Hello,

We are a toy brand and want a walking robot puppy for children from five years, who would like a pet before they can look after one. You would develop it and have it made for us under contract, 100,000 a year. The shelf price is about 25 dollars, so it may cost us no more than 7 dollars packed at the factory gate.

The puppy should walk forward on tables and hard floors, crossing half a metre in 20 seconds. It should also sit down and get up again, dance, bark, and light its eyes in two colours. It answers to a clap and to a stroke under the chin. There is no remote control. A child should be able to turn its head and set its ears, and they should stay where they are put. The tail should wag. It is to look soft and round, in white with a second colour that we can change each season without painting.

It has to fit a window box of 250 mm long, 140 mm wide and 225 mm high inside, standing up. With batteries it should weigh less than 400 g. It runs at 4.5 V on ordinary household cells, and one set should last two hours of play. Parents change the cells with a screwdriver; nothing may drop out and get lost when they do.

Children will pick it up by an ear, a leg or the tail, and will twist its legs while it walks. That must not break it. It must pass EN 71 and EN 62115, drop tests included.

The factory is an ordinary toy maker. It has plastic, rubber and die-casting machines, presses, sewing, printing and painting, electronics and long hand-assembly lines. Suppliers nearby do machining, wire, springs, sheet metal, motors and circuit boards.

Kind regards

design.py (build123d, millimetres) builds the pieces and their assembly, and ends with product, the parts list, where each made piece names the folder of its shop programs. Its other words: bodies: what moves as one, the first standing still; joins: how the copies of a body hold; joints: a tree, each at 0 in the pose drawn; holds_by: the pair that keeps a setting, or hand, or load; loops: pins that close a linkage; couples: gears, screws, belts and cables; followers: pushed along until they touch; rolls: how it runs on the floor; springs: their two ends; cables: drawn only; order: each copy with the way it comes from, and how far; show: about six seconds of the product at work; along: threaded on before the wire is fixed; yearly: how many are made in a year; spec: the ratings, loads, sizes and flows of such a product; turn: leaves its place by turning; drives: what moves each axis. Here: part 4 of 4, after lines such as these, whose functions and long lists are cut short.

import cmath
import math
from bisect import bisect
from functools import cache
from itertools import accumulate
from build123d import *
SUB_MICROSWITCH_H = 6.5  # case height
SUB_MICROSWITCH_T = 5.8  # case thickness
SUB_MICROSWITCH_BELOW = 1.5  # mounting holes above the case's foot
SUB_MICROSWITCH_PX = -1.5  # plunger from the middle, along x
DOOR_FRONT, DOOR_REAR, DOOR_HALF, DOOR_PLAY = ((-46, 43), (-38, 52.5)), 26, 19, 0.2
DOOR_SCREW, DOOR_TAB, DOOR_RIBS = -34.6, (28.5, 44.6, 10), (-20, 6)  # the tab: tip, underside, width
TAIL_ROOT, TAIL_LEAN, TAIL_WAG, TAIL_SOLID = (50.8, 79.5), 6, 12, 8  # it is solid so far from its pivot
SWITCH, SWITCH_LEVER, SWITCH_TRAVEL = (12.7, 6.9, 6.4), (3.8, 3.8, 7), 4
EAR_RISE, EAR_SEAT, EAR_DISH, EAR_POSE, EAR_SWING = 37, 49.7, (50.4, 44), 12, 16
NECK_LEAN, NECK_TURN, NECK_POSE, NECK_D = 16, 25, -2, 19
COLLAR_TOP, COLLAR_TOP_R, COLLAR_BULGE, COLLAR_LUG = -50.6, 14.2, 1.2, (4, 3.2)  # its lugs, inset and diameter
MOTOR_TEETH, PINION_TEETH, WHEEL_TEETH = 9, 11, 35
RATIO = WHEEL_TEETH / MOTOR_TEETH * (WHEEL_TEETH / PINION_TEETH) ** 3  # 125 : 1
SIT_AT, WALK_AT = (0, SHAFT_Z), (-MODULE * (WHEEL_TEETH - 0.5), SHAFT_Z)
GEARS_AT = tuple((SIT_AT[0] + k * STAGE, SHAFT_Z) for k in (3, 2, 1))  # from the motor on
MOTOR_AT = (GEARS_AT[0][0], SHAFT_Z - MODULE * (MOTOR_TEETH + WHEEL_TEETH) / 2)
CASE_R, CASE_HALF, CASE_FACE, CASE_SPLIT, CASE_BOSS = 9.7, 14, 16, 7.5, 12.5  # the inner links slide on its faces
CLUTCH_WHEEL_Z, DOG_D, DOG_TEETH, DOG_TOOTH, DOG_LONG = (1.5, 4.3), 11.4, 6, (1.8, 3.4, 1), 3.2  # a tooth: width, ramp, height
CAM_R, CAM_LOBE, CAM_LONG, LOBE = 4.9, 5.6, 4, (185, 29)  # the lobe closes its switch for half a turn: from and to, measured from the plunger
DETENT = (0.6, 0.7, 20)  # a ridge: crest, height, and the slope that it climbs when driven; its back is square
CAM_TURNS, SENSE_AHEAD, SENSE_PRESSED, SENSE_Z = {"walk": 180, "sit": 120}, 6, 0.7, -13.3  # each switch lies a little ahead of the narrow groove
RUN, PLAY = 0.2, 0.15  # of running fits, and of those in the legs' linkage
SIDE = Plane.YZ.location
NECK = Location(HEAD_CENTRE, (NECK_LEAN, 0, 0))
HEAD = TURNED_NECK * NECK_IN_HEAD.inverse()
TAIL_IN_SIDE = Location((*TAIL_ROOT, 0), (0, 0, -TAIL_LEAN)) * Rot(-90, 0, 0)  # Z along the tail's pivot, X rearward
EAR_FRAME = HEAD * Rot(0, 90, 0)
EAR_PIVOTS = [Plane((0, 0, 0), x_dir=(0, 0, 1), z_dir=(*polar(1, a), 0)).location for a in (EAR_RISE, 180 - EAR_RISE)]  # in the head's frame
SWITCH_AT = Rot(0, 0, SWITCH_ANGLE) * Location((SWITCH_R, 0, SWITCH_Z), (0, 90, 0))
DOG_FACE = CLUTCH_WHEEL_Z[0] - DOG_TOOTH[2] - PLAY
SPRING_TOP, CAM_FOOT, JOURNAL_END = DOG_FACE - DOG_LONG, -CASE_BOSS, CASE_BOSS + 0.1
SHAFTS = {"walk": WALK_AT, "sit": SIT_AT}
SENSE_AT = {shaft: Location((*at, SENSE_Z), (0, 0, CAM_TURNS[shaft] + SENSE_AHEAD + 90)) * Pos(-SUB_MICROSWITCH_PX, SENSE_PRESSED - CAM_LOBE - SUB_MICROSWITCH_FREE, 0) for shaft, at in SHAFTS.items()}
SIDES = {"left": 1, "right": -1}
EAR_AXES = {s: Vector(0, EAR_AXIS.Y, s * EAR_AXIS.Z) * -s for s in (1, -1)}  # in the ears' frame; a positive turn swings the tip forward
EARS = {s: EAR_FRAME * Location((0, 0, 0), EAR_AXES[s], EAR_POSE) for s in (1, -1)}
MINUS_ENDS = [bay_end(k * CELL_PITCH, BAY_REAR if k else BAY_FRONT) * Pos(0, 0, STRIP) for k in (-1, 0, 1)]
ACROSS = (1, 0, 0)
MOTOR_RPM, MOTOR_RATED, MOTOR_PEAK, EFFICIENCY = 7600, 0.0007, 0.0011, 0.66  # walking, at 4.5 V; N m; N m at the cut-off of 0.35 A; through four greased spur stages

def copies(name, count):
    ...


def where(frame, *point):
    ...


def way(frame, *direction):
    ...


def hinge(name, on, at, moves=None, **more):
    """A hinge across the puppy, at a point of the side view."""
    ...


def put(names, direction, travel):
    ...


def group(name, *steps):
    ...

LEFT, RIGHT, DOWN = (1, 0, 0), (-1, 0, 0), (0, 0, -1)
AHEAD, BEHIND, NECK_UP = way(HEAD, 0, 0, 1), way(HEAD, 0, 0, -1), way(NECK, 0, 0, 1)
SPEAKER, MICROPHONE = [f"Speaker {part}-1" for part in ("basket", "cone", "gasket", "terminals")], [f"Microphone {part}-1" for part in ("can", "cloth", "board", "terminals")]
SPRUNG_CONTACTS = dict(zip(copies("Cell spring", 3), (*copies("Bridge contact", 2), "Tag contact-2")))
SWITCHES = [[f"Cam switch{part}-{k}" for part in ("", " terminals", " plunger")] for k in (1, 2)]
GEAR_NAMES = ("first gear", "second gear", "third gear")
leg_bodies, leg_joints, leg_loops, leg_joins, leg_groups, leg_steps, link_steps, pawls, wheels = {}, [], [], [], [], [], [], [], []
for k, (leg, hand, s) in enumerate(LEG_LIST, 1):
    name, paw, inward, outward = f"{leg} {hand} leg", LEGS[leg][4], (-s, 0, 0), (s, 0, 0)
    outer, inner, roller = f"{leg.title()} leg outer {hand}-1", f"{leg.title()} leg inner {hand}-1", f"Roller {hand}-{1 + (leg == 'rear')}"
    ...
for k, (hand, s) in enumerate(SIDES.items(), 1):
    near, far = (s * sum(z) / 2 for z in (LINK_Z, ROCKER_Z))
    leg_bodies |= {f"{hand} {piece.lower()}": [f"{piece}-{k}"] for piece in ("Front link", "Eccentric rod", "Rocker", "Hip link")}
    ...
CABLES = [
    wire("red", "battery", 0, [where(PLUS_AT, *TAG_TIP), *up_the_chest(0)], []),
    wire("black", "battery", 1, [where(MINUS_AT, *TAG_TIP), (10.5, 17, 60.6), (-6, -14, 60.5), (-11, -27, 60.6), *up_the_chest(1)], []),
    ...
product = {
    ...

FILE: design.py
    "joints": [
        hinge("drive", "torso", WALK_AT, "walk wheel"),
        hinge("sit wheel", "torso", SIT_AT),
        *(hinge(f"{shaft} clutch", f"{shaft} wheel", at, f"{shaft} shaft", holds_by=[f"Clutch dog-{k}", f"Clutch wheel-{k}"]) for k, shaft, at in ((1, "walk", WALK_AT), (2, "sit", SIT_AT))),
        *(hinge(name, "torso", at) for name, at in zip(GEAR_NAMES, GEARS_AT)),
        hinge("rotor", "torso", (CASE_SPLIT, *MOTOR_AT)),
        *({"name": f"{shaft} dog", "type": "slide", "on": f"{shaft} shaft", "moves": f"{shaft} dog", "at": (DOG_FACE, *at), "axis": ACROSS, "range": [PLAY - DOG_TOOTH[2], 0]} for shaft, at in SHAFTS.items()),
        *({"name": f"{shaft} detent", "type": "slide", "on": f"{shaft} shaft", "moves": f"{shaft} detent", "at": (CAM_FOOT, *at), "axis": ACROSS, "range": [0, DETENT[1]]} for shaft, at in SHAFTS.items()),
        *({"name": f"{shaft} plunger", "type": "slide", "on": "torso", "moves": f"{shaft} plunger", "at": where(SIDE * at, SUB_MICROSWITCH_PX, SUB_MICROSWITCH_H - SUB_MICROSWITCH_BELOW, SUB_MICROSWITCH_T / 2),
           "axis": way(SIDE * at, 0, 1, 0), "range": [-SENSE_PRESSED, 0]} for shaft, at in SENSE_AT.items()),
        *leg_joints,
        {"name": "neck", "type": "hinge", "on": "torso", "moves": "head", "at": where(NECK, 0, 0, COLLAR_TOP), "axis": NECK_UP, "range": [-NECK_TURN - NECK_POSE, NECK_TURN - NECK_POSE], "holds_by": ["Neck ring-1", "Neck-1"]},
        *({"name": f"{hand} ear", "type": "hinge", "on": "head", "moves": f"{hand} ear", "at": where(HEAD * at, 0, 0, EAR_SEAT), "axis": way(EAR_FRAME, *EAR_AXES[s]),
           "range": [-EAR_SWING - EAR_POSE, EAR_SWING - EAR_POSE], "holds_by": [f"Ear ring-{k}", "Rear head shell-1"]} for k, ((hand, s), at) in enumerate(zip(SIDES.items(), EAR_PIVOTS), 1)),
        {"name": "tail", "type": "hinge", "on": "torso", "moves": "tail", "at": where(SIDE * TAIL_IN_SIDE), "axis": way(SIDE * TAIL_IN_SIDE, 0, 0, 1), "range": [-TAIL_WAG, TAIL_WAG], "holds_by": "hand"},
        {"name": "power switch", "type": "slide", "on": "head", "moves": "power switch", "at": where(HEAD * SWITCH_AT, 0, 0, SWITCH[2]), "axis": BEHIND, "range": [0, SWITCH_TRAVEL],
         "holds_by": ["Power switch-1", "Power switch lever-1"]}],
    "loops": leg_loops,
    "couples": [
        {"follows": "sit wheel", "drive": "drive", "ratio": -1, "between": ["Clutch wheel-2", "Clutch wheel-1"]},
        {"follows": "third gear", "drive": "sit wheel", "ratio": -WHEEL_TEETH / PINION_TEETH, "between": ["Compound gear-3", "Clutch wheel-2"]},
        *({"follows": GEAR_NAMES[k - 1], "drive": GEAR_NAMES[k], "ratio": -WHEEL_TEETH / PINION_TEETH, "between": [f"Compound gear-{k}", f"Compound gear-{k + 1}"]} for k in (2, 1)),
        {"follows": "rotor", "drive": "first gear", "ratio": -WHEEL_TEETH / MOTOR_TEETH, "between": ["Motor pinion-1", "Compound gear-1"]}],
    "followers": [
        *({"joint": f"{shaft} dog", "between": [f"Clutch dog-{k}", f"Clutch wheel-{k}"], "toward": 1} for k, shaft in enumerate(("walk", "sit"), 1)),
        *({"joint": f"{shaft} detent", "between": [f"Detent cam-{k}", "Gearbox case-1"], "toward": -1} for k, shaft in enumerate(SHAFTS, 1)),
        *({"joint": f"{shaft} plunger", "between": [f"Cam switch plunger-{k}", f"Detent cam-{k}"], "toward": 1} for k, shaft in enumerate(SHAFTS, 1)),
        *pawls],
    "springs": [
        {"copy": f"Clutch spring-{k}", "from": [f"{shaft} detent", (CAM_FOOT + CAM_LONG, *at)], "to": [f"{shaft} dog", (SPRING_TOP, *at)]} for k, (shaft, at) in enumerate(SHAFTS.items(), 1)],
    "drives": [{"joint": "drive", "by": ["Motor-1", "Motor shaft-1"], "rated": round(MOTOR_RATED * RATIO * EFFICIENCY, 3), "peak": round(MOTOR_PEAK * RATIO * EFFICIENCY, 3), "speed": round(6 * MOTOR_RPM / RATIO)}],
    "rolls": {"along": (0, -1, 0), "wheels": wheels},
    "cables": CABLES,
    "order": [
        group("motor", {"put": ["Motor-1", "Motor shaft-1"]}, put("Motor pinion-1", LEFT, 10)),
        *(group(f"{shaft} shaft", {"put": [f"{shaft.title()} crank right-1"]}, put(f"Crank shaft-{k}", LEFT, 18)) for k, shaft in enumerate(SHAFTS, 1)),
        group("gearbox", {"put": ["Gearbox case-1"]}, put(copies("Gear pin", 3), LEFT, 25), put(["@walk shaft", "@sit shaft"], RIGHT, 40),
              put(copies("Detent cam", 2), LEFT, 35), *(put(switch, LEFT, 30) for switch in SWITCHES), put(copies("Clutch spring", 2), LEFT, 35),
              put(copies("Clutch dog", 2), LEFT, 30), put("Clutch wheel-1", LEFT, 25), put("Clutch wheel-2", LEFT, 25), put("@motor", LEFT, 40),
              *(put(f"Compound gear-{k}", LEFT, 20) for k in (3, 2, 1)), put("Gearbox lid-1", LEFT, 30), put(copies("Gearbox screw", 3), LEFT, 20),
              put(["Walk crank left-1", "Sit crank left-1"], LEFT, 12), *link_steps),
        *(group(f"contact {k}", {"put": [contact]}, put(spring, way(at, 0, 0, 1), 5)) for k, ((spring, contact), at) in enumerate(zip(SPRUNG_CONTACTS.items(), MINUS_ENDS), 1)),
        group("battery box", {"put": ["Battery box-1"]}, put("Door insert-1", (0, 0, 1), 12), *(put(contact, DOWN, 18) for contact in ("Tag contact-1", "@contact 1", "@contact 2", "@contact 3"))),
        group("tail", {"put": ["Tail left-1"]}, put("Tail right-1", RIGHT, 10), put("Tail screw-1", RIGHT, 15), put("Tail mount-1", way(SIDE * TAIL_IN_SIDE, 0, 0, 1), 10)),
        *leg_groups,
        *(group(f"{hand} ear", {"put": [f"Ear inner {hand}-1"]}, put(f"Ear pivot-{k}", way(HEAD * at, 0, 0, 1), 20), put(f"Ear outer {hand}-1", way(EARS[s], 0, 0, s), 15),
                put(f"Ear ring-{k}", way(HEAD * at, 0, 0, -1), 8), put(f"Ear screw-{k}", way(HEAD * at, 0, 0, -1), 12))
          for k, ((hand, s), at) in enumerate(zip(SIDES.items(), EAR_PIVOTS), 1)),
        *(group(f"{hand} eye", {"put": [f"Eye lens {hand}-1"]}, put(f"Pupil {hand}-1", BEHIND, 25)) for hand in SIDES),
        group("back of the head", {"put": ["Rear head shell-1"]}, put(SPEAKER, AHEAD, 55), put("Main board-1", AHEAD, 30), put(copies("Board screw", 4), AHEAD, 30),
              put(["Power switch-1", "Power switch lever-1"], AHEAD, 20), put("Neck-1", AHEAD, 45), put("Neck ring-1", way(NECK, 0, 0, -1), 20), put("Collar-1", way(NECK, 0, 0, -1), 20)),
        group("face", {"put": ["Face shell-1"]}, put(["Nose-1", "Tongue-1"], BEHIND, 70), put(MICROPHONE, BEHIND, 60), put("Touch foil-1", BEHIND, 40),
              put(["@left eye", "@right eye"], BEHIND, 60), put(copies("Eye diffuser", 2), BEHIND, 60), put(copies("Eye cup", 2), BEHIND, 50), put(copies("Eye board", 2), BEHIND, 20),
              put(copies("Eye screw", 4), BEHIND, 20), *({"put": [f"@{hand} ear"], "path": [way(HEAD, 0, 0, -7), way(HEAD * at, 0, 0, 20)]} for hand, at in zip(SIDES, EAR_PIVOTS))),
        # The links are screwed on. On the side that lies uppermost the hubs go onto their posts and into the links in plain view, and the torso's half goes over them
        {"put": ["@gearbox"]}, put(["Leg hub-1", "Leg hub-3"], LEFT, 12), put("Torso left-1", LEFT, 45), put("@battery box", RIGHT, 45),
        put("@back of the head", RIGHT, 100), put("@tail", RIGHT, 25),  # the torso's three plugs go up through the neck before it is laid in
        put(["Leg hub-2", "Leg hub-4"], RIGHT, 12), put("Torso right-1", RIGHT, 45), put(copies("Torso screw", 5), RIGHT, 35),
        put("@face", AHEAD, 40), put(copies("Head screw", 4), BEHIND, 40),  # all leads are plugged in before the head is closed
        *leg_steps,
        *(put(cell, DOWN, 25) for cell in copies("Cell", 3)), {"put": ["Battery door-1"], "turn": {"at": (0, DOOR_REAR, DOOR_TAB[1]), "axis": ACROSS, "angle": 12}, "from": (0, -1, -0.2), "travel": 20}, put("Door screw-1", DOWN, 20)],
    "show": [
        {"light": True, "seconds": 0.3},
        {"move": {"drive": 900, "walk clutch": 0, "sit clutch": 900, "roll": 80}, "seconds": 2.5, "steady": True},
        {"move": {"drive": 720, "walk clutch": 180, "sit clutch": 900}, "seconds": 1},
        {"move": {"neck": 20, "tail": 10, "left ear": -25, "right ear": -25}, "seconds": 0.6},
        {"move": {"neck": -20, "tail": -10}, "seconds": 0.6},
        {"move": {"drive": 540, "walk clutch": 360, "sit clutch": 900, "neck": 0, "tail": 0, "left ear": 0, "right ear": 0}, "seconds": 1.2}],
    "spec": {"size": [220, 120, 200], "grams": 390, "volts": 4.5},
}
